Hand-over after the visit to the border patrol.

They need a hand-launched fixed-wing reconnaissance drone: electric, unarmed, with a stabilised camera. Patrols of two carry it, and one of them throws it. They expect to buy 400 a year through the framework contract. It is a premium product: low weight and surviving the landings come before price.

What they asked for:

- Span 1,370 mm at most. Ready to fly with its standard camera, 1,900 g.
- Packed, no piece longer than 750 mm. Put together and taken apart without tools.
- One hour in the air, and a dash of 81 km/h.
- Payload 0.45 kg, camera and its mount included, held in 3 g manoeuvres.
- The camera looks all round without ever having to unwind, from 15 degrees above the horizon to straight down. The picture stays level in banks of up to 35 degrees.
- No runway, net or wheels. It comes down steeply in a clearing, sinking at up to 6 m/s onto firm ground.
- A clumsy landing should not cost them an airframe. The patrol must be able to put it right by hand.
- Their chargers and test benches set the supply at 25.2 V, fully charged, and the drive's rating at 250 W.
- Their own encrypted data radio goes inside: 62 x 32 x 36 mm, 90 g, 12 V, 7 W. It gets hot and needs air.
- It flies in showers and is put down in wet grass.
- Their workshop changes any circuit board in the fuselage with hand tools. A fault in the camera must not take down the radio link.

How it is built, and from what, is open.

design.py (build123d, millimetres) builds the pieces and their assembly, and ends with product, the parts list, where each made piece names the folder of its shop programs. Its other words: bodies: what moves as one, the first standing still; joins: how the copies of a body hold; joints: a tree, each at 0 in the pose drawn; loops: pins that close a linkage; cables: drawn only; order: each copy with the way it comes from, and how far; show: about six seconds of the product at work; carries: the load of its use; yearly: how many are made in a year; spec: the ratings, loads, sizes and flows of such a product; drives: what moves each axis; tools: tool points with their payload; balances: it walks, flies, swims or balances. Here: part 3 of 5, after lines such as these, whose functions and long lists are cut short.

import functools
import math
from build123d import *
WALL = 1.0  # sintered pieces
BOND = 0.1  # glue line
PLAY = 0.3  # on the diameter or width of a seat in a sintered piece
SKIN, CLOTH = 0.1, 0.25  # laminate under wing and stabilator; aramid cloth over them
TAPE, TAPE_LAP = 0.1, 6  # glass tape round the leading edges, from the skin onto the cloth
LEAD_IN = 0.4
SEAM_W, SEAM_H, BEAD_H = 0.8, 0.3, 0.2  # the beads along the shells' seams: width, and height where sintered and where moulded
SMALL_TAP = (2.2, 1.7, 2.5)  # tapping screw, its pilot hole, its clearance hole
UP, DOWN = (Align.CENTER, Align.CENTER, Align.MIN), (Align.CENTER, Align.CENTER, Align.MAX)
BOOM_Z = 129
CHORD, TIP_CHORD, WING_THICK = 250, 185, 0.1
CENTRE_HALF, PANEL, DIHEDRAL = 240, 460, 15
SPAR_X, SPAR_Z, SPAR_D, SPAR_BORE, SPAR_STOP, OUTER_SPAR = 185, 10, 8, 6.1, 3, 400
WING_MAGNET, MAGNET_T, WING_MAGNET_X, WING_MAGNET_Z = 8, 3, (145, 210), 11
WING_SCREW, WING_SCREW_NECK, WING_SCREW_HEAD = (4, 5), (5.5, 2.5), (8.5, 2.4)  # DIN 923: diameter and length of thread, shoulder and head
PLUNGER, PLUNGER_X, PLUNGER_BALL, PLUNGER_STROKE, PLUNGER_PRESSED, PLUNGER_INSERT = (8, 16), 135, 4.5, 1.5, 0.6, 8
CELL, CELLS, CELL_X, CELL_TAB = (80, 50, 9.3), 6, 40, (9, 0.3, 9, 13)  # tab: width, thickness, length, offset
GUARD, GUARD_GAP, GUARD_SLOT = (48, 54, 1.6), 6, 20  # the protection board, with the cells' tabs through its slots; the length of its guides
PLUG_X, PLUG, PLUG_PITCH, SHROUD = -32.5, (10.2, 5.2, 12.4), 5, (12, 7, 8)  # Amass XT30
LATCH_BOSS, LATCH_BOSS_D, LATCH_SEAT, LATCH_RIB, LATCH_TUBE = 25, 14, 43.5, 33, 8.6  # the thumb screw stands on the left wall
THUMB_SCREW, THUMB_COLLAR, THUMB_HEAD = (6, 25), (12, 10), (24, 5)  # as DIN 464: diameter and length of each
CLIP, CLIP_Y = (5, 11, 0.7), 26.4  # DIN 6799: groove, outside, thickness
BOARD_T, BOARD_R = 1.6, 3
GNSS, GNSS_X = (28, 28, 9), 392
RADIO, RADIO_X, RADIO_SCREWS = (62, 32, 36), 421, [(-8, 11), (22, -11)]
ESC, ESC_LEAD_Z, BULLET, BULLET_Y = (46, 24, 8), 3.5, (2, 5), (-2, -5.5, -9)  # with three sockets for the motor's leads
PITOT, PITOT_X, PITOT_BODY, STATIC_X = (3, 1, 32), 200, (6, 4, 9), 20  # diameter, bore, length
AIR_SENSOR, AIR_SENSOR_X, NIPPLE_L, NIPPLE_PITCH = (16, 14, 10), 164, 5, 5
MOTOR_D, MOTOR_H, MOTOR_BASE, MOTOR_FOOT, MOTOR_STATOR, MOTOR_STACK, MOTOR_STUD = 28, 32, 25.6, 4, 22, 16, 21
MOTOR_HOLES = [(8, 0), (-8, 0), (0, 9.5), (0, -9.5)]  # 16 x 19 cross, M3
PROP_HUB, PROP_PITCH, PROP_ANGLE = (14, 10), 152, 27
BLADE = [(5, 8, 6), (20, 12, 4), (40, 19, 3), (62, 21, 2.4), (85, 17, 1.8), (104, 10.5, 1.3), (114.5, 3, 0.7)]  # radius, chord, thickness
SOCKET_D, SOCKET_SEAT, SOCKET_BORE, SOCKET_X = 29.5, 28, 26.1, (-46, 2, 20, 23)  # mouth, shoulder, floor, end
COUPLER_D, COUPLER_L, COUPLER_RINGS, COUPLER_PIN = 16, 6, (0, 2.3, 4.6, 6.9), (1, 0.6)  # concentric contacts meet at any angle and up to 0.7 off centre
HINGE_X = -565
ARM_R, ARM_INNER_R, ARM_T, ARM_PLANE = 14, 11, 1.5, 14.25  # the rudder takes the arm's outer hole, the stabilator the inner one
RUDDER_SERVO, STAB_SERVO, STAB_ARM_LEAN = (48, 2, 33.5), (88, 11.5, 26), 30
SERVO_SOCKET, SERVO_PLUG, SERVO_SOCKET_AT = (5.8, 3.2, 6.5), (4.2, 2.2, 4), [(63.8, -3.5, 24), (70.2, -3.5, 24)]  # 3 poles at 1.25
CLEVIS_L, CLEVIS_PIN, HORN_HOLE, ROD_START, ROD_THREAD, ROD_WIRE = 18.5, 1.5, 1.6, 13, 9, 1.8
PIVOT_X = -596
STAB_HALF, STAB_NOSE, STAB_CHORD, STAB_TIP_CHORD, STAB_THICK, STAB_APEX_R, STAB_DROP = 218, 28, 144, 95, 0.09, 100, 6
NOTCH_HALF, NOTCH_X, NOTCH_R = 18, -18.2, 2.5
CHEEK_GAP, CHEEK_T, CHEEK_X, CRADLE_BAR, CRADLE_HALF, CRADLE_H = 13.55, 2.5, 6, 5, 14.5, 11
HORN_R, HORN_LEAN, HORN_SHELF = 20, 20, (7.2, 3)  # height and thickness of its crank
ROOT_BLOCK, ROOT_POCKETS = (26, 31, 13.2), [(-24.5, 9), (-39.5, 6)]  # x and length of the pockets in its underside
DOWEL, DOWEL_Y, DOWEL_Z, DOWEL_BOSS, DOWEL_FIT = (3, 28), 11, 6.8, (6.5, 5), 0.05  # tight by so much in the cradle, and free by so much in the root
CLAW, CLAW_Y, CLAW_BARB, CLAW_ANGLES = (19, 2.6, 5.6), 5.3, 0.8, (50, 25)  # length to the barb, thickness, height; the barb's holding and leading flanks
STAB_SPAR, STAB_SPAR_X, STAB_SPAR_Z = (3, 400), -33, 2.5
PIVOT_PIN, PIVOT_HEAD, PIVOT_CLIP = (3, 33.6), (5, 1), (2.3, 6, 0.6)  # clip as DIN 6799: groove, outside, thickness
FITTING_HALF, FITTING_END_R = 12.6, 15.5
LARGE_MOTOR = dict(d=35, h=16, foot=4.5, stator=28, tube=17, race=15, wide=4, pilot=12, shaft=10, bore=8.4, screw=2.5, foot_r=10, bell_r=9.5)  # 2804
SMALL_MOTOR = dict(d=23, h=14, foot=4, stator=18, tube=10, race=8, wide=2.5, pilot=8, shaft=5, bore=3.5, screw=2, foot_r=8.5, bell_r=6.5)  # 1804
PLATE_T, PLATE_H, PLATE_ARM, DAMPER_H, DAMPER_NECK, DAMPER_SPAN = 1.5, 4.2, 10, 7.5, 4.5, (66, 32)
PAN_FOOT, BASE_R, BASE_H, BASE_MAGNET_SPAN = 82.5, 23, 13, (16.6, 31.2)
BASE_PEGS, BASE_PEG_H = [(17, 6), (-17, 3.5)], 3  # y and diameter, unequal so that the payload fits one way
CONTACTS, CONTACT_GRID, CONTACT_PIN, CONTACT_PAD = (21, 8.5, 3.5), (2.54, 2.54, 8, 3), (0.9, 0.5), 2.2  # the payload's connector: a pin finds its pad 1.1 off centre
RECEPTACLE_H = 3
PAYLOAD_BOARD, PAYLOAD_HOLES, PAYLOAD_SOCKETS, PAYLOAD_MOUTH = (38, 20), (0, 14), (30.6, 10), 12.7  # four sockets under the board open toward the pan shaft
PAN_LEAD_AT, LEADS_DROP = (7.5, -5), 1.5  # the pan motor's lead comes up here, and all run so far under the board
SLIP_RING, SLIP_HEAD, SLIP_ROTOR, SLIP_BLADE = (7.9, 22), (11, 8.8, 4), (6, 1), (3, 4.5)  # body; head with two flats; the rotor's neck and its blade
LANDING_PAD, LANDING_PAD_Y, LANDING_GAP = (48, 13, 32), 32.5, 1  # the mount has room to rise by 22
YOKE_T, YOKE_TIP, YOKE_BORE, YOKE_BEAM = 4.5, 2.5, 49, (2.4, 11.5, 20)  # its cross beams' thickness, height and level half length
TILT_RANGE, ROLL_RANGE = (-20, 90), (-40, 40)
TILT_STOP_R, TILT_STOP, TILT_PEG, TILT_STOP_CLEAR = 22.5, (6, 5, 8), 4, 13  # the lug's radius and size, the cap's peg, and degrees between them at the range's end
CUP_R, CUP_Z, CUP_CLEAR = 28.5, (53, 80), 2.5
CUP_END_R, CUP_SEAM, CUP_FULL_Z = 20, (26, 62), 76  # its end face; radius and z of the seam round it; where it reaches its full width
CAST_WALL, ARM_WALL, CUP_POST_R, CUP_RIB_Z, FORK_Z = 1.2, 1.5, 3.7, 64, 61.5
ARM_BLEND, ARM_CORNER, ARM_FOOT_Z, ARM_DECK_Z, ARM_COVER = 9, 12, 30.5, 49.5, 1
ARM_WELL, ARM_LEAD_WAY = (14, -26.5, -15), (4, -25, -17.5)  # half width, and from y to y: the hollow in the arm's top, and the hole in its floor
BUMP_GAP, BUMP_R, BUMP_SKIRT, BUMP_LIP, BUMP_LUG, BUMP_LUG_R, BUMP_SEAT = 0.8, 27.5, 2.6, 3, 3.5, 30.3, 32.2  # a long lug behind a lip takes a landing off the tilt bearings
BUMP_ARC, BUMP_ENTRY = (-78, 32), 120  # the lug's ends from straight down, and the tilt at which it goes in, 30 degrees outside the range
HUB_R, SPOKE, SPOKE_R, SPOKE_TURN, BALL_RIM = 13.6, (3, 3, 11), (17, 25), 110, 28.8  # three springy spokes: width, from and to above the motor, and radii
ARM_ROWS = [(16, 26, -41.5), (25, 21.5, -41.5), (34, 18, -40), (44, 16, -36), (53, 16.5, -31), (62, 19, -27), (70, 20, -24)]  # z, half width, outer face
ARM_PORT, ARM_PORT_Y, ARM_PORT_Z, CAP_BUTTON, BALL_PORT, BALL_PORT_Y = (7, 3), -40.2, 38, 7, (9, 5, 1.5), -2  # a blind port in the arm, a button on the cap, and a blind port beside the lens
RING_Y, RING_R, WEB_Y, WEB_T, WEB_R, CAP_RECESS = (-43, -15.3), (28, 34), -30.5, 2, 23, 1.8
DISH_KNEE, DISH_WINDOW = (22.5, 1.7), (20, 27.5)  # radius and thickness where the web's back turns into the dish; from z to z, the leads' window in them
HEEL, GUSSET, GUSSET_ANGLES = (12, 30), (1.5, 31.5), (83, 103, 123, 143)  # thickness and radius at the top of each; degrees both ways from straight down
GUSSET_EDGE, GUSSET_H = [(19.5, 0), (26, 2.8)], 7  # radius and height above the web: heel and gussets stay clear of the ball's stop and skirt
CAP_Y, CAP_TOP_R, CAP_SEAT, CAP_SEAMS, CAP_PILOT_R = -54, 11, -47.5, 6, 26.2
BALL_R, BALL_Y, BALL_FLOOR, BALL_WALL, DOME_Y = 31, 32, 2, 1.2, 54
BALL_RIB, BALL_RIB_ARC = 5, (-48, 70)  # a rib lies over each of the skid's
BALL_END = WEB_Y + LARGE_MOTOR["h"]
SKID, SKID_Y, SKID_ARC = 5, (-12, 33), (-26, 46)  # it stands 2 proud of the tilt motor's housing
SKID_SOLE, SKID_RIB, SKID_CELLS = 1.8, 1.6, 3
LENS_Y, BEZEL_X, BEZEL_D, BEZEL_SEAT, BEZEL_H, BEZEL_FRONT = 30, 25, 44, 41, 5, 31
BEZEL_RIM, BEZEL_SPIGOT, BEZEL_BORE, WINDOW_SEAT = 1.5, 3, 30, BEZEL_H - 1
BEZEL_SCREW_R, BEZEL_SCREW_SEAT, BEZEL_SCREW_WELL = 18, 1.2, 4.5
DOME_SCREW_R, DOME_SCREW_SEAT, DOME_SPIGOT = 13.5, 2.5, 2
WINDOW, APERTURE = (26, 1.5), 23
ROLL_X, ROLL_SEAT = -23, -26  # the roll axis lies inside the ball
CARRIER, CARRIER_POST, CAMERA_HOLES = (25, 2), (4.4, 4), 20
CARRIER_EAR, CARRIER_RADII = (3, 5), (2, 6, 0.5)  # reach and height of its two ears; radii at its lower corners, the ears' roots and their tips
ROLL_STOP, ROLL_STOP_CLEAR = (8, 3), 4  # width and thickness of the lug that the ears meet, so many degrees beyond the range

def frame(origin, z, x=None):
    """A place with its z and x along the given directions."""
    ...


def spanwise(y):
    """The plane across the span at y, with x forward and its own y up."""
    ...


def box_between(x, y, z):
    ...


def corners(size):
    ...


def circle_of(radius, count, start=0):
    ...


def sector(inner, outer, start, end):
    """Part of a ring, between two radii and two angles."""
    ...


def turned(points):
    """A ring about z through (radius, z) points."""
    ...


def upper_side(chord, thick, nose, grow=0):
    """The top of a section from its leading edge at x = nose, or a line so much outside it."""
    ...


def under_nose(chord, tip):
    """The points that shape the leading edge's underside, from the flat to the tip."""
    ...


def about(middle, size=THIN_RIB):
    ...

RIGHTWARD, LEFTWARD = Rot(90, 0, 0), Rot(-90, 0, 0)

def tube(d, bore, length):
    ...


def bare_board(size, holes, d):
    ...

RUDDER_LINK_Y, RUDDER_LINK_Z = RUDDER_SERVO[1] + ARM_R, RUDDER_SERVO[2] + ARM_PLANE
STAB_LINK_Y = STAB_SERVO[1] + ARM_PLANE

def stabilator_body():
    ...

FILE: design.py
def claw_outline():
    """The left claw from its root: the foot and the crest of its barb, and its tip."""
    (length, thick, _), (hold, lead), rise = CLAW, (math.tan(math.radians(angle)) for angle in CLAW_ANGLES), CLAW_BARB + PLAY
    crest = NOTCH_X - length
    tip = crest - 0.6 - 1.5 * rise / lead
    return [(NOTCH_X, CLAW_Y), (crest + rise / hold, CLAW_Y), (crest, CLAW_Y + rise), (crest - 0.6, CLAW_Y + rise), (tip, CLAW_Y - rise / 2), (tip, CLAW_Y - thick), (NOTCH_X, CLAW_Y - thick)]


DOWEL_REACH = 14  # of the reamer, from the end of a boss
DOWEL_PLACES = [frame((NOTCH_X + CRADLE_BAR, side * DOWEL_Y, DOWEL_Z), (-1, 0, 0)) for side in (1, -1)]

def make_stabilator_root():
    """It slides onto the cradle's dowels, and the claws close behind its two shoulders. They stand above the dowels, so the stabilator fits one way up."""
    (_, foot, crest, _, tip, _, _), throat, floor = claw_outline(), CLAW_Y + PLAY, CRADLE_H - CLAW[2] - 0.5
    shoulder = foot[0] + (crest[0] - foot[0]) * PLAY / (crest[1] - foot[1])
    half = [(NOTCH_X, throat + 1), (NOTCH_X - 2, throat), (shoulder, throat), crest, (crest[0], crest[1] + PLAY), (tip[0] - 0.6, crest[1] + PLAY)]
    with BuildPart() as block:
        with Locations((NOTCH_X, 0, 0)):
            Box(*ROOT_BLOCK, align=(Align.MAX, Align.CENTER, Align.MIN))
        fillet(block.edges().filter_by(Axis.Z).group_by(Axis.X)[0], NOTCH_R)
        add(stabilator_body(), mode=Mode.INTERSECT)
        with BuildSketch(Plane.XY.offset(floor)):
            Polygon(*half, *[(x, -y) for x, y in half[::-1]], align=None)
        extrude(amount=ROOT_BLOCK[2], mode=Mode.SUBTRACT)
        for x, length in ROOT_POCKETS:
            with Locations((x, 0, 0)):
                Box(length, ROOT_BLOCK[1] - 4, DOWEL_Z - DOWEL_BOSS[0] / 2 - 1.3, align=UP, mode=Mode.SUBTRACT)
        with Locations([place * Pos(0, 0, CRADLE_BAR) * Rot(180, 0, 0) for place in DOWEL_PLACES]):
            CounterBoreHole((DOWEL[0] + DOWEL_FIT) / 2, DOWEL_BOSS[0] / 2 + PLAY, DOWEL_BOSS[1] + 0.5, ROOT_BLOCK[0])  # reamed
        with Locations(frame((STAB_SPAR_X, 0, STAB_SPAR_Z), (0, 1, 0))):
            Hole((STAB_SPAR[0] + PLAY) / 2)
    return block.part


HORN_PIN = (-HORN_R * math.sin(math.radians(HORN_LEAN)), HORN_R * math.cos(math.radians(HORN_LEAN)))


def make_stabilator_cradle():
    """It turns with its horn and the pivot pin. Two dowels take the stabilator's pitch, roll and yaw; two claws latch it, and let go at a straight pull of about 25 N."""
    outer, (shelf, shelf_t), rear, inner = CHEEK_GAP + CHEEK_T, HORN_SHELF, NOTCH_X, NOTCH_X + CRADLE_BAR
    corner = (FITTING_END_R + 0.6) * math.sqrt(2)
    half = [(rear, CRADLE_HALF), (-CHEEK_X, outer), (CHEEK_X, outer), (CHEEK_X, CHEEK_GAP), (CHEEK_GAP - corner, CHEEK_GAP), (inner, corner + inner)]
    with BuildPart() as cradle:
        with BuildSketch(Plane.XY.offset(-STAB_DROP)):
            Polygon(*half[::-1], *[(x, -y) for x, y in half], align=None)
        extrude(amount=CRADLE_H)
        with BuildSketch(Plane.XY.offset(CRADLE_H - STAB_DROP)):
            Polygon(*claw_outline(), align=None)
            mirror(about=Plane.XZ)
        extrude(amount=CLAW[2], dir=(0, 0, -1))
        with Locations([Pos(0, 0, -STAB_DROP) * place * Pos(0, 0, CRADLE_BAR + DOWEL_BOSS[1]) for place in DOWEL_PLACES]):
            Cylinder(DOWEL_BOSS[0] / 2, DOWEL_BOSS[1], align=DOWN)
            CounterSinkHole((DOWEL[0] - DOWEL_FIT) / 2, DOWEL[0] / 2 + PLAY, DOWEL_REACH, 90)  # reamed
        add(box_between((-CHEEK_X, CHEEK_X), (CHEEK_GAP, outer), (0, shelf + shelf_t)))  # the horn is cranked out over the stabilator
        add(box_between((-CHEEK_X, CHEEK_X), (CHEEK_GAP, STAB_LINK_Y + ARM_T / 2), (shelf, shelf + shelf_t)))
        with BuildSketch(spanwise(STAB_LINK_Y + ARM_T / 2)):
            Polygon((-CHEEK_X, shelf + shelf_t), (CHEEK_X, shelf + shelf_t), (HORN_PIN[0] + 1.6, HORN_PIN[1] + 2), (HORN_PIN[0] - 2.4, HORN_PIN[1] - 0.9), align=None)
            with Locations(HORN_PIN):
                Circle(2.6)
                Circle(HORN_HOLE / 2, mode=Mode.SUBTRACT)
        extrude(amount=ARM_T)
        with Locations(RIGHTWARD):
            Hole(PIVOT_PIN[0] / 2)  # both cheeks are reamed in line
    return cradle.part


RUDDER_LINK = (Vector(HINGE_X + RUDDER_SERVO[0], RUDDER_LINK_Y, BOOM_Z + RUDDER_LINK_Z), Vector(HINGE_X, RUDDER_LINK_Y, BOOM_Z + RUDDER_LINK_Z))  # pins at the servo and at the horn
STAB_LINK = (Vector(HINGE_X + STAB_SERVO[0] - ARM_INNER_R * math.sin(math.radians(STAB_ARM_LEAN)), STAB_LINK_Y, BOOM_Z + STAB_SERVO[2] + ARM_INNER_R * math.cos(math.radians(STAB_ARM_LEAN))),
             Vector(PIVOT_X + HORN_PIN[0], STAB_LINK_Y, BOOM_Z + HORN_PIN[1]))
RUDDER_ROD, STAB_ROD = (round((a - b).length - 2 * ROD_START) for a, b in (RUDDER_LINK, STAB_LINK))


def pushrod(length):
    """Wire with an M2 thread rolled on each end."""
    with BuildPart() as rod:
        Cylinder(ROD_WIRE / 2, length)
        with Locations((0, 0, (length - ROD_THREAD) / 2), (0, 0, (ROD_THREAD - length) / 2)):
            Cylinder(1, ROD_THREAD)
    return rod.part


def make_rudder_pushrod():
    return pushrod(RUDDER_ROD)


def make_stabilator_pushrod():
    return pushrod(STAB_ROD)


# ======== Gimbal
PLATE_Z = PAN_FOOT + BASE_H
YOKE_Z = CUP_Z[1] + LANDING_GAP
PAN_MOTOR = frame((0, 0, PAN_FOOT), (0, 0, -1), (1, 0, 0))
TILT_MOTOR = frame((0, WEB_Y, 0), (0, 1, 0), (0, 0, -1))
ROLL_MOTOR = frame((ROLL_X, LENS_Y, 0), (1, 0, 0), (0, 1, 0))
PAN_FACE = PAN_FOOT - LARGE_MOTOR["h"]


def foot_holes(motor):
    return circle_of(motor["foot_r"], 3)


def bell_holes(motor):
    return circle_of(motor["bell_r"], 4, 45)


BASE_MAGNETS = corners(BASE_MAGNET_SPAN)  # poles up and down by turns, which keeps their field from the compass
DAMPERS = corners(DAMPER_SPAN)
PAYLOAD_BOARD_Z = BASE_H - CONTACT_PIN[1] - CONTACTS[2] - BOARD_T  # its underside, from the pan motor's foot
SLIP_SEAT = PAYLOAD_BOARD_Z - SLIP_HEAD[2] - 0.7


def make_landing_pad():
    """Expanded polypropylene of 80 g/l, which recovers. Under a blow the two give way at about 850 N, and have taken 23 J at 1500 N, after 22 mm."""
    with BuildPart() as pad:
        with BuildSketch():
            RectangleRounded(LANDING_PAD[0], LANDING_PAD[2], 1)
        extrude(amount=LANDING_PAD[1])
    return pad.part


def make_landing_yoke():
    """It hangs under the two landing pads and carries the dampers. The cup's rim lands on it after 1 mm, and the whole mount then rises into the pod."""
    (thick, high, level), tip, half = YOKE_BEAM, LANDING_PAD_Y + LANDING_PAD[1] / 2, YOKE_BORE / 2
    seat = PLATE_Z - DAMPER_H - PLATE_T - YOKE_Z
    underside = [(tip, YOKE_T), (tip, YOKE_T - YOKE_TIP), (CUP_R + 2, 0), (-CUP_R - 2, 0), (-tip, YOKE_T - YOKE_TIP), (-tip, YOKE_T)]
    with BuildPart() as yoke:
        with BuildSketch(Plane.YZ):
            Polygon(*underside[::-1], align=None)
        extrude(amount=half, both=True)
        with BuildSketch(*[Plane.YZ.offset(x) for x in (half, -half - thick)]):
            Polygon(*underside[::-1], (level, high), (-level, high), align=None)
        extrude(amount=thick)
        Cylinder(CUP_R + 0.5, YOKE_T, align=UP)
        with BuildSketch(Plane.XY.offset(seat)):
            for x, y in DAMPERS:
                SlotCenterPoint((x - math.copysign(4, x), y), (x, y), PLATE_ARM)
            Rectangle(YOKE_BORE, 2 * tip, mode=Mode.SUBTRACT)
            with Locations(DAMPERS):
                Circle(DAMPER_NECK / 2, mode=Mode.SUBTRACT)
        extrude(amount=PLATE_T)
        with Locations(Rot(180, 0, 0)):
            CounterSinkHole(half - 0.1, half + LEAD_IN, YOKE_T, 90)
    return yoke.part


def make_gimbal_plate():
    """It stands on the dampers and stays in the pod, with the payload's receptacle."""
    with BuildPart() as plate:
        for width, short, height in ((PLATE_ARM, 0, PLATE_T), (2, PLATE_ARM - 2, PLATE_H)):
            with BuildSketch():
                for x, y in DAMPERS:
                    SlotCenterPoint(Vector(x, y) / 2, Vector(x, y) - Vector(x, y).normalized() * short, width)
            extrude(amount=height)
        Cylinder(BASE_R, PLATE_T, align=UP)
        Box(CONTACTS[0] + 2.5, CONTACTS[1] + 2.5, PLATE_H, align=UP)
        with Locations(BASE_MAGNETS):
            Cylinder(WING_MAGNET / 2 + 1.2, PLATE_H, align=UP)
            Cylinder((WING_MAGNET + PLAY) / 2, MAGNET_T, align=UP, mode=Mode.SUBTRACT)
        Box(CONTACTS[0] + PLAY, CONTACTS[1] + PLAY, RECEPTACLE_H, align=UP, mode=Mode.SUBTRACT)
        add(box_between((CONTACTS[0] / 2 - 2, BASE_R), (1 - CONTACTS[1] / 2, CONTACTS[1] / 2 - 1), (PLATE_T, PLATE_H)), mode=Mode.SUBTRACT)  # the leads leave forward
        for y, d in BASE_PEGS:
            with Locations((0, y)):
                Hole((d + PLAY) / 2)
        with Locations(DAMPERS):
            Hole(DAMPER_NECK / 2)
    return plate.part


def make_gimbal_base():
    """The top of the payload, which plugs in from below. Its magnets hold about 60 N; a side blow tips it off the conical pegs."""
    with BuildPart() as base:
        Cylinder(BASE_R, BASE_H, align=UP)
        with Locations((0, 0, PLATE_T)):
            Cylinder(BASE_R - WALL, BASE_H, align=UP, mode=Mode.SUBTRACT)
        with BuildSketch(Plane.XY.offset(BASE_H)):
            with Locations(BASE_MAGNETS):
                Circle(WING_MAGNET / 2 + 1.2)
            with Locations([(0, y) for y, _ in BASE_PEGS]):
                Rectangle(BASE_MAGNET_SPAN[0], BASE_PEGS[0][1] + 1)
            Circle(BASE_R - WALL / 2, mode=Mode.INTERSECT)
        extrude(amount=-PLATE_H)
        for y, d in BASE_PEGS:
            with Locations((0, y, BASE_H)):
                Cone(d / 2, d / 2 - 1, BASE_PEG_H, align=UP)
        with Locations([(x, y, BASE_H) for x, y in BASE_MAGNETS]):
            Cylinder((WING_MAGNET + PLAY) / 2, MAGNET_T, align=DOWN, mode=Mode.SUBTRACT)
        Cylinder(LARGE_MOTOR["pilot"] / 2 + 1.6, SLIP_SEAT, align=UP)  # the slip ring's seat
        Cylinder((SLIP_RING[0] + PLAY) / 2, SLIP_SEAT, align=UP, mode=Mode.SUBTRACT)
        with Locations(corners(PAYLOAD_HOLES)):
            Cylinder(2.4, PAYLOAD_BOARD_Z, align=UP)
            with Locations((0, 0, PAYLOAD_BOARD_Z)):
                Hole(SMALL_TAP[1] / 2, PAYLOAD_BOARD_Z - PLATE_T)
        Cylinder((LARGE_MOTOR["pilot"] + PLAY) / 2, 1.2, align=UP, mode=Mode.SUBTRACT)
        with Locations(Rot(180, 0, 0)), Locations(foot_holes(LARGE_MOTOR)):
            Hole(1.4, PLATE_T)
        with Locations(PAN_LEAD_AT):
            Cylinder(1.5, SLIP_SEAT, align=UP, mode=Mode.SUBTRACT)
    return base.part


def make_payload_board():
    return bare_board(PAYLOAD_BOARD, corners(PAYLOAD_HOLES), SMALL_TAP[2])


def ring_body(inset):
    """The tilt motor's housing, round about y."""
    (outer_y, inner_y), (outer_r, inner_r) = RING_Y, RING_R
    with BuildPart() as ring:
        with BuildSketch():
            with BuildLine():
                Polyline((inner_r - inset, inner_y), (0, inner_y), (0, outer_y), (outer_r - 1.1 * inset, outer_y))
                TangentArc((inner_r - inset, inner_y), (outer_r - 1.1 * inset, outer_y), tangent=(0, -1))
            make_face()
        revolve(axis=Axis.Y)
    return ring.part


def cup_body(inset):
    """The dome round the pan motor."""
    (low, high), (seam_r, seam_z) = CUP_Z, CUP_SEAM
    with BuildPart() as cup:
        with BuildSketch(Plane.XZ):
            with BuildLine():
                end, full = (CUP_END_R - inset / 2, low + inset), (CUP_R - inset, CUP_FULL_Z)
                Polyline(full, (full[0], high + inset), (0, high + inset), (0, end[1]), end)
                Spline(end, (seam_r - inset, seam_z + inset / 3), full, tangents=((1, 1), (0, 1)))
            make_face()
        revolve(axis=Axis.Z)
    return cup.part


def arm_section(z, half, outer, inset, inner=0):
    with BuildSketch(Plane.XY.offset(z)) as section:
        with Locations((0, inner)):
            Rectangle(2 * (half - inset), inner - outer - inset, align=(Align.CENTER, Align.MAX))
        fillet(section.vertices().group_by(Axis.Y)[0], ARM_CORNER - inset)
    return section.sketch


def arm_body(inset):
    with BuildPart() as body:
        loft([arm_section(*row, inset) for row in ARM_ROWS])
    return body.part


def throat(grow=0):
    """The room for the ball, which shapes the arm's inner face and its blend into the cup."""
    with BuildPart() as room:
        with BuildSketch(Plane.YZ) as side:
            with Locations((RING_Y[1] - 0.5 - grow, CUP_Z[0] + grow)):
                Rectangle(2 * CUP_R, CUP_Z[0], align=(Align.MIN, Align.MAX))
            fillet(side.vertices().group_by(Axis.X)[0].sort_by(Axis.Y)[-1], ARM_BLEND + grow)
        extrude(amount=RING_R[1] + 1, both=True)
    return room.part


def arm_channel(play=0):
    """The arm's hollow, which is open toward the ball."""
    with BuildPart() as channel:
        add(arm_body(ARM_WALL + play))
        add(box_between((-CHORD, CHORD), (-CHORD, CHORD), (ARM_FOOT_Z + play, ARM_DECK_Z - play)), mode=Mode.INTERSECT)
        with Locations(RIGHTWARD):
            Cylinder(BUMP_SEAT + CAST_WALL + play, 4 * RING_R[1], mode=Mode.SUBTRACT)
    return channel.part


BUMP_Z = RING_Y[1] - WEB_Y  # the mouth of the tilt motor's housing, from the motor's foot
CUP_RIB_X = abs(bell_holes(LARGE_MOTOR)[0][0])  # the ribs of cup and arm run through the pan motor's posts
TILT_PEG_ANGLE = (TILT_RANGE[1] - TILT_RANGE[0]) / 2 + TILT_STOP_CLEAR


def make_bump_ring():
    """It is bonded into that mouth: a lip with a gap at the back, through which the ball's lug goes in, and a block on which the lug rests for a landing.
    Its tongue closes the arm over the leads. It is"""
    bore, wall, seat, groove, (first, last) = BUMP_R + BUMP_GAP, BUMP_LUG_R + BUMP_GAP, BUMP_SEAT - BOND, BUMP_LUG + 2 * BUMP_GAP, BUMP_ARC
    under, stop, half = BUMP_Z - BUMP_LIP, first + TILT_RANGE[0] - 2, CUP_RIB_X - CAST_WALL / 2 - PLAY / 2
    with BuildPart() as lip:
        add(turned([(bore + LEAD_IN, BUMP_Z), (bore, BUMP_Z - LEAD_IN), (bore, under), (wall, under), (wall, under - groove), (seat, under - groove), (seat, BUMP_Z)]))
        extrude(Plane.XY.offset(BUMP_Z) * sector(BUMP_R, wall, first + BUMP_ENTRY - 1.5, last + BUMP_ENTRY + 1.5), BUMP_LIP, dir=(0, 0, -1), mode=Mode.SUBTRACT)
        extrude(Plane.XY.offset(under) * sector(bore, seat - BOND, stop - 60, stop), groove, dir=(0, 0, -1))
        add(box_between((-CHORD, 0), (-half, half), (0, under)), mode=Mode.SUBTRACT)  # the leads' way
    with BuildPart() as tongue:
        add(arm_channel(PLAY / 2))
        add(throat(ARM_COVER), mode=Mode.INTERSECT)
        add(box_between((-half, half), (RING_Y[1] - BUMP_LIP, RING_Y[1]), (wall, RING_R[1] + 4)))
        add(throat(), mode=Mode.SUBTRACT)
    with BuildPart() as ring:
        add([TILT_MOTOR * lip.part, tongue.part])
    return ring.part


def bump_rim():
    """The ball's skirt and lug. They run 0.8 clear until the ground has bent the spokes so far, and then take the load."""
    behind = BUMP_Z - BUMP_LIP - BUMP_GAP - BUMP_LUG
    with BuildPart() as rim:
        with Locations((0, 0, behind)):
            add(tube(2 * BUMP_R, 2 * (BUMP_R - BUMP_SKIRT), LARGE_MOTOR["h"] - behind))
            with PolarLocations(TILT_STOP_R + 0.5, 1, -sum(TILT_RANGE) / 2):  # it meets the cap's peg
                Box(*TILT_STOP)
        extrude(Plane.XY.offset(behind) * sector(BUMP_R - WALL, BUMP_LUG_R, *BUMP_ARC), BUMP_LUG, dir=(0, 0, 1))
    return rim.part


def ball_hub():
    """The ball's seat on the tilt motor. Its spokes are stiff about the axis and give in every other way, so the bearings never carry more than about 100 N."""
    width, low, high = SPOKE
    with BuildSketch() as spoke:
        with BuildLine():
            ThreePointArc(*[Vector(radius, 0).rotate(Axis.Z, SPOKE_TURN * k / 2) for k, radius in enumerate((SPOKE_R[0], sum(SPOKE_R) / 2, SPOKE_R[1]))])
        trace(line_width=width)
        for angle, inner, outer in ((0, HUB_R - WALL, SPOKE_R[0] + width / 2), (SPOKE_TURN, SPOKE_R[1] - width / 2, BALL_RIM + WALL)):
            with PolarLocations((inner + outer) / 2, 1, angle):
                Rectangle(outer - inner, 1.6 * width)
    with BuildPart() as hub:
        with BuildSketch(Plane.XY.offset(low)):
            with PolarLocations(0, 3):
                add(spoke.sketch)
        extrude(amount=high - low)
        Cylinder(HUB_R, high, align=UP)
        with Locations((0, 0, high)):
            CounterBoreHole(LARGE_MOTOR["shaft"] / 2, HUB_R - 1.5, high - BALL_FLOOR, high)  # reamed
            with Locations(bell_holes(LARGE_MOTOR)):
                Hole(1.4, high)
    return hub.part


def arm_outside():
    """The cup round the pan motor, the arm and the tilt motor's housing, as one solid."""
    (seam_r, seam_z), row = CUP_SEAM, ARM_ROWS[3]
    with BuildPart() as stem:
        add(arm_body(0))
        extrude(arm_section(*row, -SEAM_H), SEAM_W / 2, both=True)  # seams round the arm and the cup
        add(throat(), mode=Mode.SUBTRACT)
    with BuildPart() as seam:
        add(cup_body(-SEAM_H))
        add(box_between((-CHORD, CHORD), about(0, SEAM_W), (0, CUP_FULL_Z - 2)), mode=Mode.INTERSECT)
    with BuildPart() as outside:
        add([cup_body(0), stem.part, ring_body(0)])
        add(seam.part)
        with Locations((0, 0, seam_z)):
            Cone(seam_r + SEAM_H, seam_r + 2 * SEAM_H, SEAM_W)
        with Locations(Pos(0, ARM_PORT_Y, ARM_PORT_Z) * RIGHTWARD):
            Cylinder(ARM_PORT[0] / 2, 2 * ARM_WALL, align=DOWN)
            Cylinder(ARM_PORT[1] / 2, ARM_WALL / 2, align=DOWN, mode=Mode.SUBTRACT)
        with Locations(TILT_MOTOR):  # the dish under the cap
            face, seat = RING_Y[0] - WEB_Y, CAP_PILOT_R + 2 * BOND
            add(turned([(0, face - 1), (seat, face - 1), (seat, face + CAP_RECESS), (DISH_KNEE[0], -DISH_KNEE[1]), (LARGE_MOTOR["d"] / 2, -WEB_T), (0, -WEB_T)]), mode=Mode.SUBTRACT)
    return outside.part


def cup_room():
    """The inside of the cup, with the pan motor's posts, two ribs, the slip ring's fork and the leads' way down. It is"""
    low, (blade, _), (half, *well), (way, *hole) = CUP_Z[0], SLIP_BLADE, ARM_WELL, ARM_LEAD_WAY
    with BuildPart() as room:
        add(cup_body(CAST_WALL))
        with BuildSketch(Plane.XY.offset(ARM_DECK_Z + CAST_WALL)):
            with Locations((0, sum(well) / 2)):
                RectangleRounded(2 * half, well[1] - well[0], 3)
            Circle(CUP_SEAM[0] - CAST_WALL / 2, mode=Mode.INTERSECT)
        extrude(amount=CUP_FULL_Z - ARM_DECK_Z)
        add(box_between((-way, way), hole, (ARM_DECK_Z, low)))
        for side in (-1, 1):
            add(box_between(about(side * CUP_RIB_X, CAST_WALL), (-CUP_R, CUP_RIB_X), (ARM_DECK_Z, CUP_RIB_Z)), mode=Mode.SUBTRACT)
            add(box_between(about(side * (blade + PLAY + CAST_WALL) / 2, CAST_WALL), about(0, SLIP_ROTOR[0]), (low, FORK_Z)), mode=Mode.SUBTRACT)
        with Locations((0, 0, PAN_FACE)):
            with Locations(bell_holes(LARGE_MOTOR)):
                Cylinder(CUP_POST_R, PAN_FACE - low, align=DOWN, mode=Mode.SUBTRACT)
            with PolarLocations((LARGE_MOTOR["shaft"] + PLAY) / 2, 4, 45):  # they centre the shaft
                Box(CUP_POST_R / 2, 2 * CAST_WALL, PAN_FACE - low, align=(Align.MIN, Align.CENTER, Align.MAX), mode=Mode.SUBTRACT)
    return room.part


def gusset(thick, radius):
    """It ties the wall of the tilt motor's housing to the web, so that the housing stays round in a landing. The heel is a thick one, where the ground strikes. It is"""
    start, end, face = GUSSET_EDGE[0], (radius, GUSSET_H), RING_Y[0] - WEB_Y
    with BuildPart() as plate:
        with BuildSketch(Plane.XZ):
            with BuildLine():
                ThreePointArc(*GUSSET_EDGE, end)
                Polyline(end, (RING_R[1], GUSSET_H), (RING_R[1], face), (start[0], face), start)
            make_face()
        extrude(amount=thick / 2, both=True)
    return plate.part


def housing_room():
    """The inside of the tilt motor's housing, with its heel and gussets, and of the arm, which has two ribs. It is"""
    half, face, last = CUP_RIB_X - CAST_WALL / 2, RING_Y[0] - WEB_Y, GUSSET_ANGLES[-1]
    with BuildPart() as crown:  # under the arm, the housing is cored out to the arm's wall
        extrude(Plane(TILT_MOTOR) * sector(CAP_PILOT_R + CAST_WALL, BUMP_SEAT, last, 360 - last), -face, both=True)
        add(arm_body(ARM_WALL), mode=Mode.INTERSECT)
    with BuildPart() as ribs:
        add([box_between(about(side * CUP_RIB_X, CAST_WALL), (CAP_Y, 0), (0, CUP_Z[0])) for side in (-1, 1)])
        add(throat(ARM_COVER + BOND), mode=Mode.SUBTRACT)
    with BuildPart() as room:
        add(arm_channel())
        add(ribs.part, mode=Mode.SUBTRACT)
        add(crown.part)
        with Locations(TILT_MOTOR):
            add(turned([(0, 0), (WEB_R, 0), (CAP_PILOT_R + CAST_WALL, face + CAP_RECESS + CAST_WALL), (RING_R[0], face + CAP_RECESS + CAST_WALL), (BUMP_SEAT - 2.4, -WEB_T * 2), (BUMP_SEAT - 1.1, 0.8), (BUMP_SEAT, BUMP_Z - 9), (BUMP_SEAT, BUMP_Z + 1), (0, BUMP_Z + 1)]))
            add(gusset(*HEEL), mode=Mode.SUBTRACT)
            with Locations([Rot(0, 0, side * angle) for angle in GUSSET_ANGLES for side in (-1, 1)]):
                add(gusset(*GUSSET), mode=Mode.SUBTRACT)
            with PolarLocations(TILT_STOP_R, 1, TILT_PEG_ANGLE):
                Cylinder((TILT_PEG + PLAY) / 2, -2 * face)
        add(box_between((-half, half), (WEB_Y - 3 * WEB_T, 0), (RING_R[0] - 1, RING_R[1] + 1)))  # the leads' way
        add(box_between((-ARM_LEAD_WAY[0], ARM_LEAD_WAY[0]), (RING_Y[0] + CAP_RECESS + CAST_WALL, 0), DISH_WINDOW))
    return room.part


def cup_wells():
    """The holes for the four screws that hold the cup on the pan motor."""
    with BuildPart() as wells:
        with Locations([(x, y, PAN_FACE) for x, y in bell_holes(LARGE_MOTOR)]):
            Cylinder(1.4, 3, align=DOWN)
            with Locations((0, 0, -3)):
                Cylinder(2.5, PAN_FACE - CUP_Z[0], align=DOWN)
    return wells.part


def make_gimbal_arm():
    """A landing passes through housing, arm and cup to the cup's rim, so they are one aluminium casting, heat treated to T6."""
    with BuildPart() as arm:
        add(arm_outside())
        for room in (cup_room(), housing_room(), cup_wells()):
            add(room, mode=Mode.SUBTRACT)
        with Locations(TILT_MOTOR):
            Hole(LARGE_MOTOR["pilot"] / 2, WEB_T)  # reamed, in a jig that centres on the bump ring's seat
            with Locations(foot_holes(LARGE_MOTOR)):
                Hole(1.4, WEB_T)
    return arm.part


def cap_body(inset):
    with BuildPart() as body:
        with BuildSketch():
            with BuildLine():
                rim, top = (RING_R[0] - 0.5 - 1.5 * inset, RING_Y[0] - 0.2), (CAP_TOP_R - 0.4 * inset, CAP_Y + inset)
                Polyline(rim, (0, rim[1]), (0, top[1]), top)
                RadiusArc(top, rim, -2 * RING_R[1])
            make_face()
        revolve(axis=Axis.Y)
    return body.part


def make_tilt_cap():
    posts = [TILT_MOTOR * Pos(x, y, -WEB_T) for x, y in foot_holes(LARGE_MOTOR)]
    with BuildPart() as seams:
        with Locations(TILT_MOTOR), PolarLocations(CAP_TOP_R, CAP_SEAMS, 30):
            Box(RING_R[0], SEAM_W, 2 * RING_R[1], align=(Align.MIN, Align.CENTER, Align.CENTER))
        add(cap_body(-SEAM_H), mode=Mode.INTERSECT)
    with BuildPart() as room:
        add(cap_body(WALL))
        with Locations(TILT_MOTOR), PolarLocations(TILT_STOP_R, 1, TILT_PEG_ANGLE):
            Cylinder(TILT_PEG / 2, 2 * RING_R[1], mode=Mode.SUBTRACT)
    with BuildPart() as cap:
        add([cap_body(0), seams.part])
        with Locations(Pos(0, CAP_Y, 0) * RIGHTWARD):
            Cylinder(CAP_BUTTON / 2, SEAM_H, align=UP)
        add(room.part, mode=Mode.SUBTRACT)
        with Locations(TILT_MOTOR * Pos(0, 0, RING_Y[0] - 0.2 - WEB_Y)), PolarLocations(TILT_STOP_R, 1, TILT_PEG_ANGLE):  # the peg ends the tilt, and so keeps the ball's lug from its gap
            Cylinder(TILT_PEG / 2, WEB_Y - RING_Y[0] + TILT_STOP[2], align=UP)
        with Locations(frame((0, RING_Y[0] - 0.7, 0), (0, 1, 0))):  # its pilot in the housing
            add(tube(2 * CAP_PILOT_R, 2 * (CAP_PILOT_R - WALL), 2))
        with Locations(posts):
            Cylinder(3.4, WEB_Y - WEB_T - CAP_Y - 1.6, align=DOWN)
            Cylinder(1.4, 30, align=DOWN, mode=Mode.SUBTRACT)
            with Locations((0, 0, CAP_SEAT - WEB_Y + WEB_T)):
                Cylinder(2.4, 10, align=DOWN, mode=Mode.SUBTRACT)
    return cap.part


def ball_body(inset, floor):
    radius = BALL_R - inset
    with BuildPart() as body:
        with BuildSketch():
            with BuildLine():
                Polyline((0, BALL_Y + radius), (0, BALL_END + floor), (radius - LEAD_IN, BALL_END + floor), (radius, BALL_END + floor + LEAD_IN), (radius, BALL_Y))
                RadiusArc((radius, BALL_Y), (0, BALL_Y + radius), -radius)
            make_face()
        revolve(axis=Axis.Y)
    return body.part


BALL_FOOT = TILT_MOTOR * Pos(0, 0, LARGE_MOTOR["h"])
SKID_START, SKID_PITCH = Plane(TILT_MOTOR).offset(SKID_Y[0] - WEB_Y), (SKID_Y[1] - SKID_Y[0] - SKID_RIB) / SKID_CELLS
LENS_PLACE = frame((BEZEL_X, LENS_Y, 0), (1, 0, 0), (0, 1, 0))
DOME_PLACE = frame((0, DOME_Y, 0), (0, 1, 0), (0, 0, 1))
DOME_SEAT = math.sqrt((BALL_R - WALL) ** 2 - (DOME_Y - BALL_Y) ** 2) - 3.5
BEZEL_SCREWS, DOME_SCREWS = circle_of(BEZEL_SCREW_R, 2), circle_of(DOME_SCREW_R, 2)


def make_ball_housing():
    """The camera comes out behind the bezel, the tilt motor's screws under the dome. Both covers are bedded in soft sealant."""
    posts, boss = [ROLL_MOTOR * Pos(x, y) for x, y in foot_holes(SMALL_MOTOR)], (5.4, 6.5)
    outward = (Align.MIN, Align.CENTER, Align.MAX)
    with BuildPart() as collar:
        with Locations(LENS_PLACE):
            Cylinder((BEZEL_SEAT + PLAY) / 2, BEZEL_SPIGOT + boss[1], align=DOWN)
        with Locations(LENS_PLACE * Pos(0, 0, -BEZEL_SPIGOT)), PolarLocations(BEZEL_SCREW_R - boss[0] / 2, 2):
            Box(BEZEL_SEAT, *boss, align=outward, mode=Mode.SUBTRACT)
    with BuildPart() as room:
        add(ball_body(BALL_WALL, BALL_FLOOR))
        split(bisect_by=spanwise(DOME_Y - DOME_SPIGOT), keep=Keep.TOP)
        with Locations(LENS_PLACE):
            Cylinder(BEZEL_D / 2 - 0.3, 2 * (BEZEL_SPIGOT + boss[1]), mode=Mode.SUBTRACT)
        with Locations(LENS_PLACE * Pos(0, 0, -WALL)):  # wall round the bezel's recess
            Cylinder(BEZEL_D / 2 + PLAY + WALL, 10, align=UP, mode=Mode.SUBTRACT)
        with Locations(posts):
            Cylinder(3.2, 10, align=DOWN, mode=Mode.SUBTRACT)
        with BuildSketch(Plane(ROLL_MOTOR).offset(SMALL_MOTOR["h"] + CARRIER[1] / 2)):  # a V-shaped lug ends the roll both ways, so that the camera can't wind off its lead
            half, angle = ROLL_STOP[0] / 2, math.radians(ROLL_RANGE[1] + ROLL_STOP_CLEAR)
            tip = CARRIER[0] / 2 / math.cos(angle)
            flank = [(half, tip + half * math.tan(angle)), (half, BALL_R)]
            Polygon((0, tip), *flank, *[(-x, y) for x, y in flank[::-1]], align=None)
        extrude(amount=ROLL_STOP[1] / 2, both=True, mode=Mode.SUBTRACT)
        with Locations(BALL_FOOT):  # a thick rim takes the spokes
            add(tube(2 * BALL_R, 2 * BALL_RIM, SPOKE[2]), mode=Mode.SUBTRACT)
        for k in range(1, SKID_CELLS + 1):
            extrude(SKID_START.offset(k * SKID_PITCH) * sector(BALL_R - BALL_RIB, BALL_R, *BALL_RIB_ARC), SKID_RIB, dir=(0, 1, 0), mode=Mode.SUBTRACT)
        with Locations(DOME_PLACE * Pos(0, 0, -DOME_SPIGOT)), PolarLocations(DOME_SCREW_R - boss[0] / 2, 2):
            Box(BALL_R, *boss, align=outward, mode=Mode.SUBTRACT)
    with BuildPart() as ball:
        add(ball_body(0, 0))
        split(bisect_by=spanwise(DOME_Y), keep=Keep.TOP)
        with Locations(LENS_PLACE):
            Cylinder(BEZEL_D / 2, 15, align=DOWN)
            Cylinder(BEZEL_D / 2 + PLAY, 10, align=UP, mode=Mode.SUBTRACT)
        with Locations(frame((BALL_R + BALL_PORT[2], BALL_PORT_Y, 0), (1, 0, 0))):
            Cylinder(BALL_PORT[0] / 2, 2 * BALL_PORT[2], align=DOWN)
            Hole(BALL_PORT[1] / 2, BALL_PORT[2] - SEAM_H)
        add([room.part, collar.part], mode=Mode.SUBTRACT)
        with Locations(DOME_PLACE):
            Hole(DOME_SEAT, DOME_SPIGOT)
        for place, screws, spigot in ((LENS_PLACE, BEZEL_SCREWS, BEZEL_SPIGOT), (DOME_PLACE, DOME_SCREWS, DOME_SPIGOT)):
            with Locations(place), Locations(screws):
                Hole(SMALL_TAP[1] / 2, spigot + boss[1])
        with Locations(BALL_FOOT):
            Cylinder(BUMP_R - BUMP_SKIRT, SPOKE[2], align=UP, mode=Mode.SUBTRACT)
            add(ball_hub())
        with Locations(TILT_MOTOR):
            add(bump_rim())
        with Locations([post * Pos(0, 0, -10) * Rot(180, 0, 0) for post in posts]):
            CounterBoreHole(1.15, 2.1, 10 + ROLL_SEAT - ROLL_X, 10)
    return ball.part

def make_ball_dome():
    spigot, high = DOME_SEAT - PLAY / 2, BALL_Y + BALL_R - DOME_Y
    with BuildPart() as dome:
        add(ball_body(0, 0))
        add(ball_body(WALL, 0), mode=Mode.SUBTRACT)
        split(bisect_by=spanwise(DOME_Y), keep=Keep.BOTTOM)
        with Locations(DOME_PLACE):
            add(turned([(spigot - WALL, -DOME_SPIGOT), (spigot - 0.3, -DOME_SPIGOT), (spigot, 0.3 - DOME_SPIGOT), (spigot, 0), (DOME_SEAT + 4, 0), (DOME_SEAT + 2.9, WALL), (spigot - WALL, WALL)]))
        with Locations(DOME_PLACE * Pos(0, 0, -DOME_SPIGOT)), Locations(DOME_SCREWS):
            Cylinder(2.9, high, align=UP)
        add(ball_body(0, 0), mode=Mode.INTERSECT)
        with Locations(DOME_PLACE * Pos(0, 0, high)), Locations(DOME_SCREWS):
            CounterBoreHole(SMALL_TAP[2] / 2, 2.2, high - DOME_SCREW_SEAT)
    return dome.part


def make_ball_skid():
    """A wear shoe, which meets the ground first. When it and the ball have given by 2, the cast housing meets the ground and takes the rest. It is hollow toward the ball."""
    (first, last), outer, margin = SKID_ARC, BALL_R + SKID, math.degrees(2 * SKID_RIB / BALL_R)
    with BuildPart() as skid:
        with BuildSketch(Plane.XY.rotated((0, 90 + first, 0))) as section:
            with Locations((outer, SKID_Y[0])):
                Rectangle(SKID - BOND / 2, SKID_Y[1] - SKID_Y[0], align=(Align.MAX, Align.MIN))
            chamfer(section.vertices().group_by(Axis.X)[-1], SKID_RIB)
        revolve(axis=Axis.Y, revolution_arc=last - first)
        chamfer([edge for edge in skid.edges().filter_by(Axis.Y) if math.hypot(edge.center().X, edge.center().Z) > outer - BOND], SKID_RIB)
        with BuildSketch(Plane.XY.rotated((0, 90 + first + margin, 0))):
            with Locations((outer - SKID_SOLE, sum(SKID_Y) / 2)), GridLocations(0, SKID_PITCH, 1, SKID_CELLS):
                Rectangle(SKID, SKID_PITCH - SKID_RIB, align=(Align.MAX, Align.CENTER))
        revolve(axis=Axis.Y, revolution_arc=last - first - 2 * margin, mode=Mode.SUBTRACT)
    return skid.part


def make_lens_bezel():
    with BuildPart() as bezel:
        add(turned([(APERTURE / 2, BEZEL_H), (BEZEL_FRONT / 2, BEZEL_H), (BEZEL_D / 2, BEZEL_RIM), (BEZEL_D / 2, 0), (BEZEL_SEAT / 2, 0), (BEZEL_SEAT / 2, LEAD_IN - BEZEL_SPIGOT), (BEZEL_SEAT / 2 - LEAD_IN, -BEZEL_SPIGOT),
                    (BEZEL_BORE / 2, -BEZEL_SPIGOT), (BEZEL_BORE / 2, 0), ((WINDOW[0] + BOND) / 2, WINDOW_SEAT - WINDOW[1]), ((WINDOW[0] + BOND) / 2, WINDOW_SEAT), (APERTURE / 2, WINDOW_SEAT)]))
        with Locations([(x, y, BEZEL_H) for x, y in BEZEL_SCREWS]):
            CounterBoreHole(SMALL_TAP[2] / 2, BEZEL_SCREW_WELL / 2, BEZEL_H - BEZEL_SCREW_SEAT)
    return bezel.part


def make_camera_carrier():
    """It joins the camera to the roll motor and takes the sensor's heat. Its two ears meet the ball's lug at the ends of the roll. It is"""
    (side, thick), (reach, high) = CARRIER, CARRIER_EAR
    edge = [(side / 2, -side / 2), (side / 2, side / 2 - high), (side / 2 + reach, side / 2)]
    with BuildPart() as carrier:
        with BuildSketch() as outline:
            Polygon(*edge, *[(-x, y) for x, y in edge[::-1]], align=None)
            for (_, y), radius in zip(edge, CARRIER_RADII):
                fillet(outline.vertices().filter_by_position(Axis.Y, *about(y, BOND)), radius)
        extrude(amount=thick)
        with GridLocations(CAMERA_HOLES, CAMERA_HOLES, 2, 2):
            Cylinder(CARRIER_POST[0] / 2, thick + CARRIER_POST[1], align=UP)
            Hole(1)  # M2
        with Locations(bell_holes(SMALL_MOTOR)):
            Hole(1.1)
        Hole(SMALL_MOTOR["shaft"] / 2 + 0.05)
    return carrier.part


# ======== Bought parts
def make_centre_spar():
    return tube(SPAR_D, SPAR_BORE, 2 * (CENTRE_HALF - SPAR_STOP))


def make_outer_spar():
    return tube(SPAR_D, SPAR_BORE, OUTER_SPAR)


def tape_section(chord, thick, nose, y):
    top = upper_side(chord, thick, nose)
    with BuildLine():
        chin = Bezier(*under_nose(chord, top @ 0))
    way = [(chin, k / 8, CLOTH * (k / 8) ** 2) for k in range(8)] + [(top, k * TAPE_LAP / 6 / top.length, CLOTH) for k in range(7)]
    with BuildSketch(spanwise(y)) as section:
        with BuildLine():
            inner, outer = (Spline([edge @ u + (edge % u).rotate(Axis.Z, -90) * (off + grow) for edge, u, off in way]) for grow in (0.01, 0.01 + TAPE))
            Line(inner @ 0, outer @ 0)
            Line(inner @ 1, outer @ 1)
        make_face()
    return section.sketch


def nose_tape(sections):
    with BuildPart() as tape:
        loft([tape_section(*section) for section in sections], ruled=True)
    return tape.part


def pin(d, length, edge=None):
    with BuildPart() as part:
        Cylinder(d / 2, length, align=UP)
        chamfer(part.edges().filter_by(GeomType.CIRCLE), edge or d / 10)
    return part.part


def make_stabilator_spar():
    return pin(*STAB_SPAR)


def pan_head_screw(d, length, head, high, tip):
    with BuildPart() as screw:
        add(turned([(0, high), (0.32 * head, high), (head / 2, 0.5 * high), (head / 2, 0), (d / 2, 0), (d / 2, tip[1] - length), (tip[0] / 2, -length), (0, -length)]))
        with Locations((0, 0, high)):
            Box(0.5 * head, 0.12 * head, high, mode=Mode.SUBTRACT)
            Box(0.12 * head, 0.5 * head, high, mode=Mode.SUBTRACT)
    return screw.part


def tapping_screw(d, length):
    return pan_head_screw(d, length, 1.9 * d, 0.83 * d, (0.2 * d, 0.8 * d))


def cap_screw(d, length):
    head, key = {2: (3.8, 1.5), 2.5: (4.5, 2), 3: (5.5, 2.5)}[d]
    with BuildPart() as screw:
        add(turned([(0, d), (0.46 * head, d), (head / 2, 0.9 * d), (head / 2, 0), (d / 2, 0), (d / 2, 0.12 * d - length), (0.38 * d, -length), (0, -length)]))
        with BuildSketch(Plane.XY.offset(d)):
            RegularPolygon(key / 2, 6, major_radius=False)
        extrude(amount=-0.55 * d, mode=Mode.SUBTRACT)
    return screw.part


def insert(d, length):
    return turned([(d / 2, 0), (d / 2 + 0.5, 0), (d / 2 + 0.5, -length), (d / 2, -length)])


def make_thumb_screw():
    """A clip in its groove keeps it in the pod, so that it draws the battery onto its plug and jacks it off again."""
    (d, length), (collar, collar_h), (head, head_h), groove = THUMB_SCREW, THUMB_COLLAR, THUMB_HEAD, CLIP_Y - LATCH_SEAT
    with BuildPart() as screw:
        add(turned([(0, -length), (d / 2 - 0.6, -length), (d / 2, 0.6 - length), (d / 2, groove - CLIP[2]), (CLIP[0] / 2, groove - CLIP[2]), (CLIP[0] / 2, groove), (d / 2, groove), (d / 2, 0),
                    (collar / 2, 0), (collar / 2, collar_h), (head / 2, collar_h), (head / 2, collar_h + head_h), (0, collar_h + head_h)]))
        with Locations((0, 0, collar_h)), PolarLocations(head / 2 + 0.4, 24):
            Cylinder(0.9, head_h, align=UP, mode=Mode.SUBTRACT)
    return screw.part


def e_clip(groove, outside, thick):
    with BuildPart() as clip:
        with BuildSketch():
            Circle(outside / 2)
            Circle(groove / 2, mode=Mode.SUBTRACT)
            Rectangle(0.82 * groove, outside, align=(Align.CENTER, Align.MIN), mode=Mode.SUBTRACT)
        extrude(amount=thick)
    return clip.part


def make_wing_screw():
    """Its shoulder bears on the keel's insert, and its head hangs under the wing."""
    (d, length), (neck, neck_l), (head, head_h) = WING_SCREW, WING_SCREW_NECK, WING_SCREW_HEAD
    top = neck_l + head_h
    with BuildPart() as screw:
        add(turned([(0, -length), (d / 2 - 0.5, -length), (d / 2, 0.5 - length), (d / 2, 0), (neck / 2, 0), (neck / 2, neck_l), (head / 2, neck_l), (head / 2, top - 0.6), (head / 2 - 0.6, top), (0, top)]))
        with Locations((0, 0, top)):
            Box(head, 1.2, head_h / 2, align=DOWN, mode=Mode.SUBTRACT)
    return screw.part


def make_plunger():
    (d, length), bore = PLUNGER, PLUNGER_BALL / 2 + 0.05
    with BuildPart() as body:
        add(turned([(bore - 0.05, 0), (d / 2 - 0.6, 0), (d / 2, -0.6), (d / 2, 0.6 - length), (d / 2 - 0.6, -length), (0, -length), (0, -10), (bore, -10), (bore, -0.3), (bore - 0.05, -0.3)]))
        with Locations((0, 0, -length)):
            Box(d, 1.2, 1.5, align=UP, mode=Mode.SUBTRACT)
    return body.part


def make_plunger_ball():
    with BuildPart() as ball:
        with Locations((0, 0, PLUNGER_STROKE - PLUNGER_BALL / 2)):
            Sphere(PLUNGER_BALL / 2)
    return ball.part


def make_lock_nut():
    with BuildPart() as nut:
        with BuildSketch():
            RegularPolygon(2, 6, major_radius=False)
            Circle(1, mode=Mode.SUBTRACT)
        extrude(amount=1.6)
    return nut.part


def make_propeller_nut():
    with BuildPart() as nut:
        with BuildSketch():
            RegularPolygon(4, 6, major_radius=False)
        extrude(amount=4.7)
        Cylinder(3.7, 6.2, align=UP)
        Hole(2.5)
    return nut.part


def make_motor_base():
    with BuildPart() as base:
        with BuildSketch():
            Circle(MOTOR_BASE / 2)
            with PolarLocations(MOTOR_BASE / 2, 4, 45):
                Circle(MOTOR_BASE * 0.17, mode=Mode.SUBTRACT)  # open between the four arms
        extrude(amount=MOTOR_FOOT)
        Cylinder(5.5, MOTOR_H - 4, align=UP)  # the bearing tube carries the stator
        with Locations(MOTOR_HOLES):
            Hole(1.5, MOTOR_H)
        Hole(4.5)
    return base.part


def windings(d, bore, stack, overhang):
    with BuildPart() as stator:
        Cylinder(d / 2, stack)  # the tips of the steel teeth
        Cylinder(d / 2 - 1, stack + 2 * overhang)  # the coils stand out at both ends
        with PolarLocations(0.44 * d, 12):
            Box(0.24 * d, 0.04 * d, 2 * stack + 4 * overhang, mode=Mode.SUBTRACT)
        Hole(bore / 2)
    return stator.part


def bearing(bore, outside, wide):
    """A shielded ball bearing."""
    a, b, step = bore / 2 + 0.02, outside / 2, (outside - bore) / 7
    return turned([(a, 0), (a + step, 0), (a + step, 0.2), (b - step, 0.2), (b - step, 0), (b, 0), (b, wide), (b - step, wide), (b - step, wide - 0.2), (a + step, wide - 0.2), (a + step, wide), (a, wide)])


def make_motor_bell():
    with BuildPart() as bell:
        add(turned([(0, 0.5), (2, 0.5), (2, MOTOR_H - 3), (MOTOR_STATOR / 2 + 0.25, MOTOR_H - 3), (MOTOR_STATOR / 2 + 0.25, MOTOR_FOOT + 0.5), (MOTOR_D / 2, MOTOR_FOOT + 0.5), (MOTOR_D / 2, MOTOR_H - 1.6),
                    (MOTOR_D / 2 - 0.6, MOTOR_H - 1), (6, MOTOR_H - 1), (6, MOTOR_H), (2.5, MOTOR_H), (2.5, MOTOR_H + MOTOR_STUD - 0.5), (2, MOTOR_H + MOTOR_STUD), (0, MOTOR_H + MOTOR_STUD)]))
        with Locations((0, 0, MOTOR_H)), PolarLocations(8.7, 6):
            Hole(2.2, 3)  # air windows
    return bell.part


def blade_section(radius, chord, thick):
    with BuildSketch(Plane.YZ.offset(radius)) as section:
        with Locations((0, PROP_HUB[1] / 2)):
            Ellipse(chord / 2, thick / 2, rotation=min(math.degrees(math.atan2(PROP_PITCH, 2 * math.pi * radius)), 45))
    return section.sketch


def make_propeller():
    with BuildPart() as blade:
        loft([blade_section(*row) for row in BLADE])
    with BuildPart() as propeller:
        Cylinder(PROP_HUB[0] / 2, PROP_HUB[1], align=UP)
        with PolarLocations(0, 2):
            add(blade.part)
        Cylinder(2.55, PROP_HUB[1], align=UP, mode=Mode.SUBTRACT)
    return propeller.part


def module(size, edge=1):
    with BuildPart() as part:
        with BuildSketch():
            RectangleRounded(*size[:2], edge)
        extrude(amount=size[2])
    return part.part


def make_speed_controller():
    with BuildPart() as controller:
        add(module((*ESC[:2], ESC[2] - 2.5), 2))
        with Locations((-4, 0, ESC[2] - 2.5)), GridLocations(0, 4, 1, 6):
            Box(ESC[0] - 16, 1.2, 2.5, align=UP)  # cooling fins
        with Locations([frame((-ESC[0] / 2, y, ESC_LEAD_Z), (-1, 0, 0)) for y in BULLET_Y]):
            Hole(BULLET[0] / 2, BULLET[1])
    return controller.part


def make_airspeed_sensor():
    with BuildPart() as sensor:
        add(module(AIR_SENSOR))
        with Locations(frame((AIR_SENSOR[0] / 2, 0, AIR_SENSOR[2] / 2), (1, 0, 0), (0, 0, 1))), GridLocations(NIPPLE_PITCH, 0, 2, 1):
            Cylinder(PITOT[0] / 2, NIPPLE_L, align=UP)
    return sensor.part


def make_pitot_tube():
    """A pitot-static probe along z. The hole in its tip leads to one nipple, the four in its side to the other."""
    d, bore, length = PITOT
    with BuildPart() as probe:
        Cylinder(d / 2, length, align=UP)
        fillet(probe.edges().sort_by(Axis.Z)[-1], 0.9)
        Box(*PITOT_BODY[::-1], align=DOWN)
        with Locations((0, 0, -PITOT_BODY[0])), GridLocations(NIPPLE_PITCH, 0, 2, 1):
            Cylinder(d / 2, NIPPLE_L, align=DOWN)
            Cylinder(bore, NIPPLE_L, align=DOWN, mode=Mode.SUBTRACT)
        Cylinder(bore / 2, length, align=UP, mode=Mode.SUBTRACT)
        with Locations([frame((x, y, STATIC_X), (x, y, 0)) for x, y in circle_of(d / 2, 4)]):
            Hole(0.25, 0.5)
    return probe.part


def make_satellite_receiver():
    with BuildPart() as receiver:
        add(module((*GNSS[:2], GNSS[2] - 4)))
        with Locations((0, 0, GNSS[2] - 4)):
            add(module((25, 25, 4), 3))  # ceramic patch
    return receiver.part


def make_data_radio():
    with BuildPart() as radio:
        add(module(RADIO, 2))
        with Locations((0, 0, RADIO[2])), GridLocations(0, 4, 1, 7):
            Box(RADIO[0], 2.4, 12, align=DOWN, mode=Mode.SUBTRACT)
        with Locations([(x, -y) for x, y in RADIO_SCREWS]):
            Cylinder(1, 5, align=UP, mode=Mode.SUBTRACT)
    return radio.part


def make_cell():
    """A pouch cell lying flat, with its two tabs toward -x."""
    width, thick, length, side = CELL_TAB
    with BuildPart() as cell:
        Box(*CELL)
        fillet(cell.edges().filter_by(Axis.X), 1.5)
        with Locations((-CELL[0] / 2, side), (-CELL[0] / 2, -side)):
            Box(length, width, thick, align=(Align.MAX, Align.CENTER, Align.CENTER))
    return cell.part


def make_protection_board():
    with BuildPart() as board:
        Box(*GUARD, align=UP)
        with Locations((0, 0, GUARD[2])), GridLocations(45, 12, 2, 2):
            Box(6, 5, 1, align=UP)  # switches
        with GridLocations(2 * CELL_TAB[3], CELL[2], 2, CELLS):  # plated slots; the tabs are soldered on this side, before the stack goes into its case
            Box(CELL_TAB[0] + PLAY, CELL_TAB[1] + BOND, GUARD[2], align=UP, mode=Mode.SUBTRACT)
    return board.part


def make_battery_plug():
    """Amass XT30U-F, with its mouth at z = 0."""
    with BuildPart() as plug:
        add(module((PLUG[1], PLUG[0], PLUG[2] + 4), 0.8))
        chamfer(plug.faces().sort_by(Axis.Z)[0].edges(), LEAD_IN)
        with GridLocations(0, PLUG_PITCH, 1, 2):
            Cylinder(1, 6, align=UP, mode=Mode.SUBTRACT)
    return plug.part


def make_battery_socket():
    """Amass XT30UPB-M, standing on its board."""
    with BuildPart() as socket:
        add(module((SHROUD[1], SHROUD[0], SHROUD[2]), 1))
        with Locations((0, 0, 2)):
            Box(PLUG[1] + BOND, PLUG[0] + BOND, 6, align=UP, mode=Mode.SUBTRACT)
            with GridLocations(0, PLUG_PITCH, 1, 2):
                Cylinder(0.98, 5, align=UP)
        with GridLocations(0, PLUG_PITCH, 1, 2):
            Cylinder(0.8, 3, align=DOWN)
    return socket.part


def make_boom_plug():
    """Four concentric rings: 5 V, return and the two servos' signals."""
    with BuildPart() as plug:
        Cylinder(COUPLER_D / 2, COUPLER_L, align=DOWN)
        for inner, outer in zip(COUPLER_RINGS, COUPLER_RINGS[1:]):
            with BuildSketch():
                Circle((inner + outer) / 2 + 0.2)
                Circle((inner + outer) / 2 - 0.2, mode=Mode.SUBTRACT)
            extrude(amount=-0.2, mode=Mode.SUBTRACT)
    return plug.part


def make_boom_receptacle():
    floor, outer = SOCKET_X[3] - SOCKET_X[2], COUPLER_D / 2
    with BuildPart() as receptacle:
        add(turned([(0, 0), (outer, 0), (outer, floor), (outer + 1.5, floor), (outer + 1.5, floor + 1.5), (outer - 1, floor + 1.5), (outer - 1, COUPLER_L + 2), (0, COUPLER_L + 2)]))
        with Locations([(radius, 0) for radius in COUPLER_RINGS]):
            Cylinder(COUPLER_PIN[0] / 2, COUPLER_PIN[1], align=DOWN)
    return receptacle.part


def make_payload_plug():
    with BuildPart() as plug:
        with Locations((0, 0, -CONTACT_PIN[1])):
            Box(*CONTACTS, align=DOWN)
        with GridLocations(*CONTACT_GRID):
            Cylinder(CONTACT_PIN[0] / 2, CONTACT_PIN[1], align=DOWN)
    return plug.part


def make_payload_receptacle():
    """Square gold pads, with the leads moulded in at its front end."""
    with BuildPart() as receptacle:
        with Locations((0, 0, RECEPTACLE_H)):
            Box(*CONTACTS[:2], RECEPTACLE_H - BOND, align=DOWN)
        with GridLocations(*CONTACT_GRID):
            Box(CONTACT_PAD, CONTACT_PAD, BOND, align=UP)
    return receptacle.part


def make_servo_socket():
    with BuildPart() as socket:
        Box(*SERVO_SOCKET, align=UP)
        with Locations((0, 0, SERVO_SOCKET[2] - SERVO_PLUG[2] + 1)):
            Box(SERVO_PLUG[0] - 0.04, SERVO_PLUG[1] - 0.04, SERVO_PLUG[2], align=UP, mode=Mode.SUBTRACT)  # it grips the plug
    return socket.part


def make_servo_plug():
    with BuildPart() as plug:
        with Locations((0, 0, SERVO_SOCKET[2] + 1)):
            Box(*SERVO_PLUG, align=DOWN)
            Box(SERVO_SOCKET[0] - 0.6, SERVO_SOCKET[1] - 0.4, 1, align=DOWN)
    return plug.part
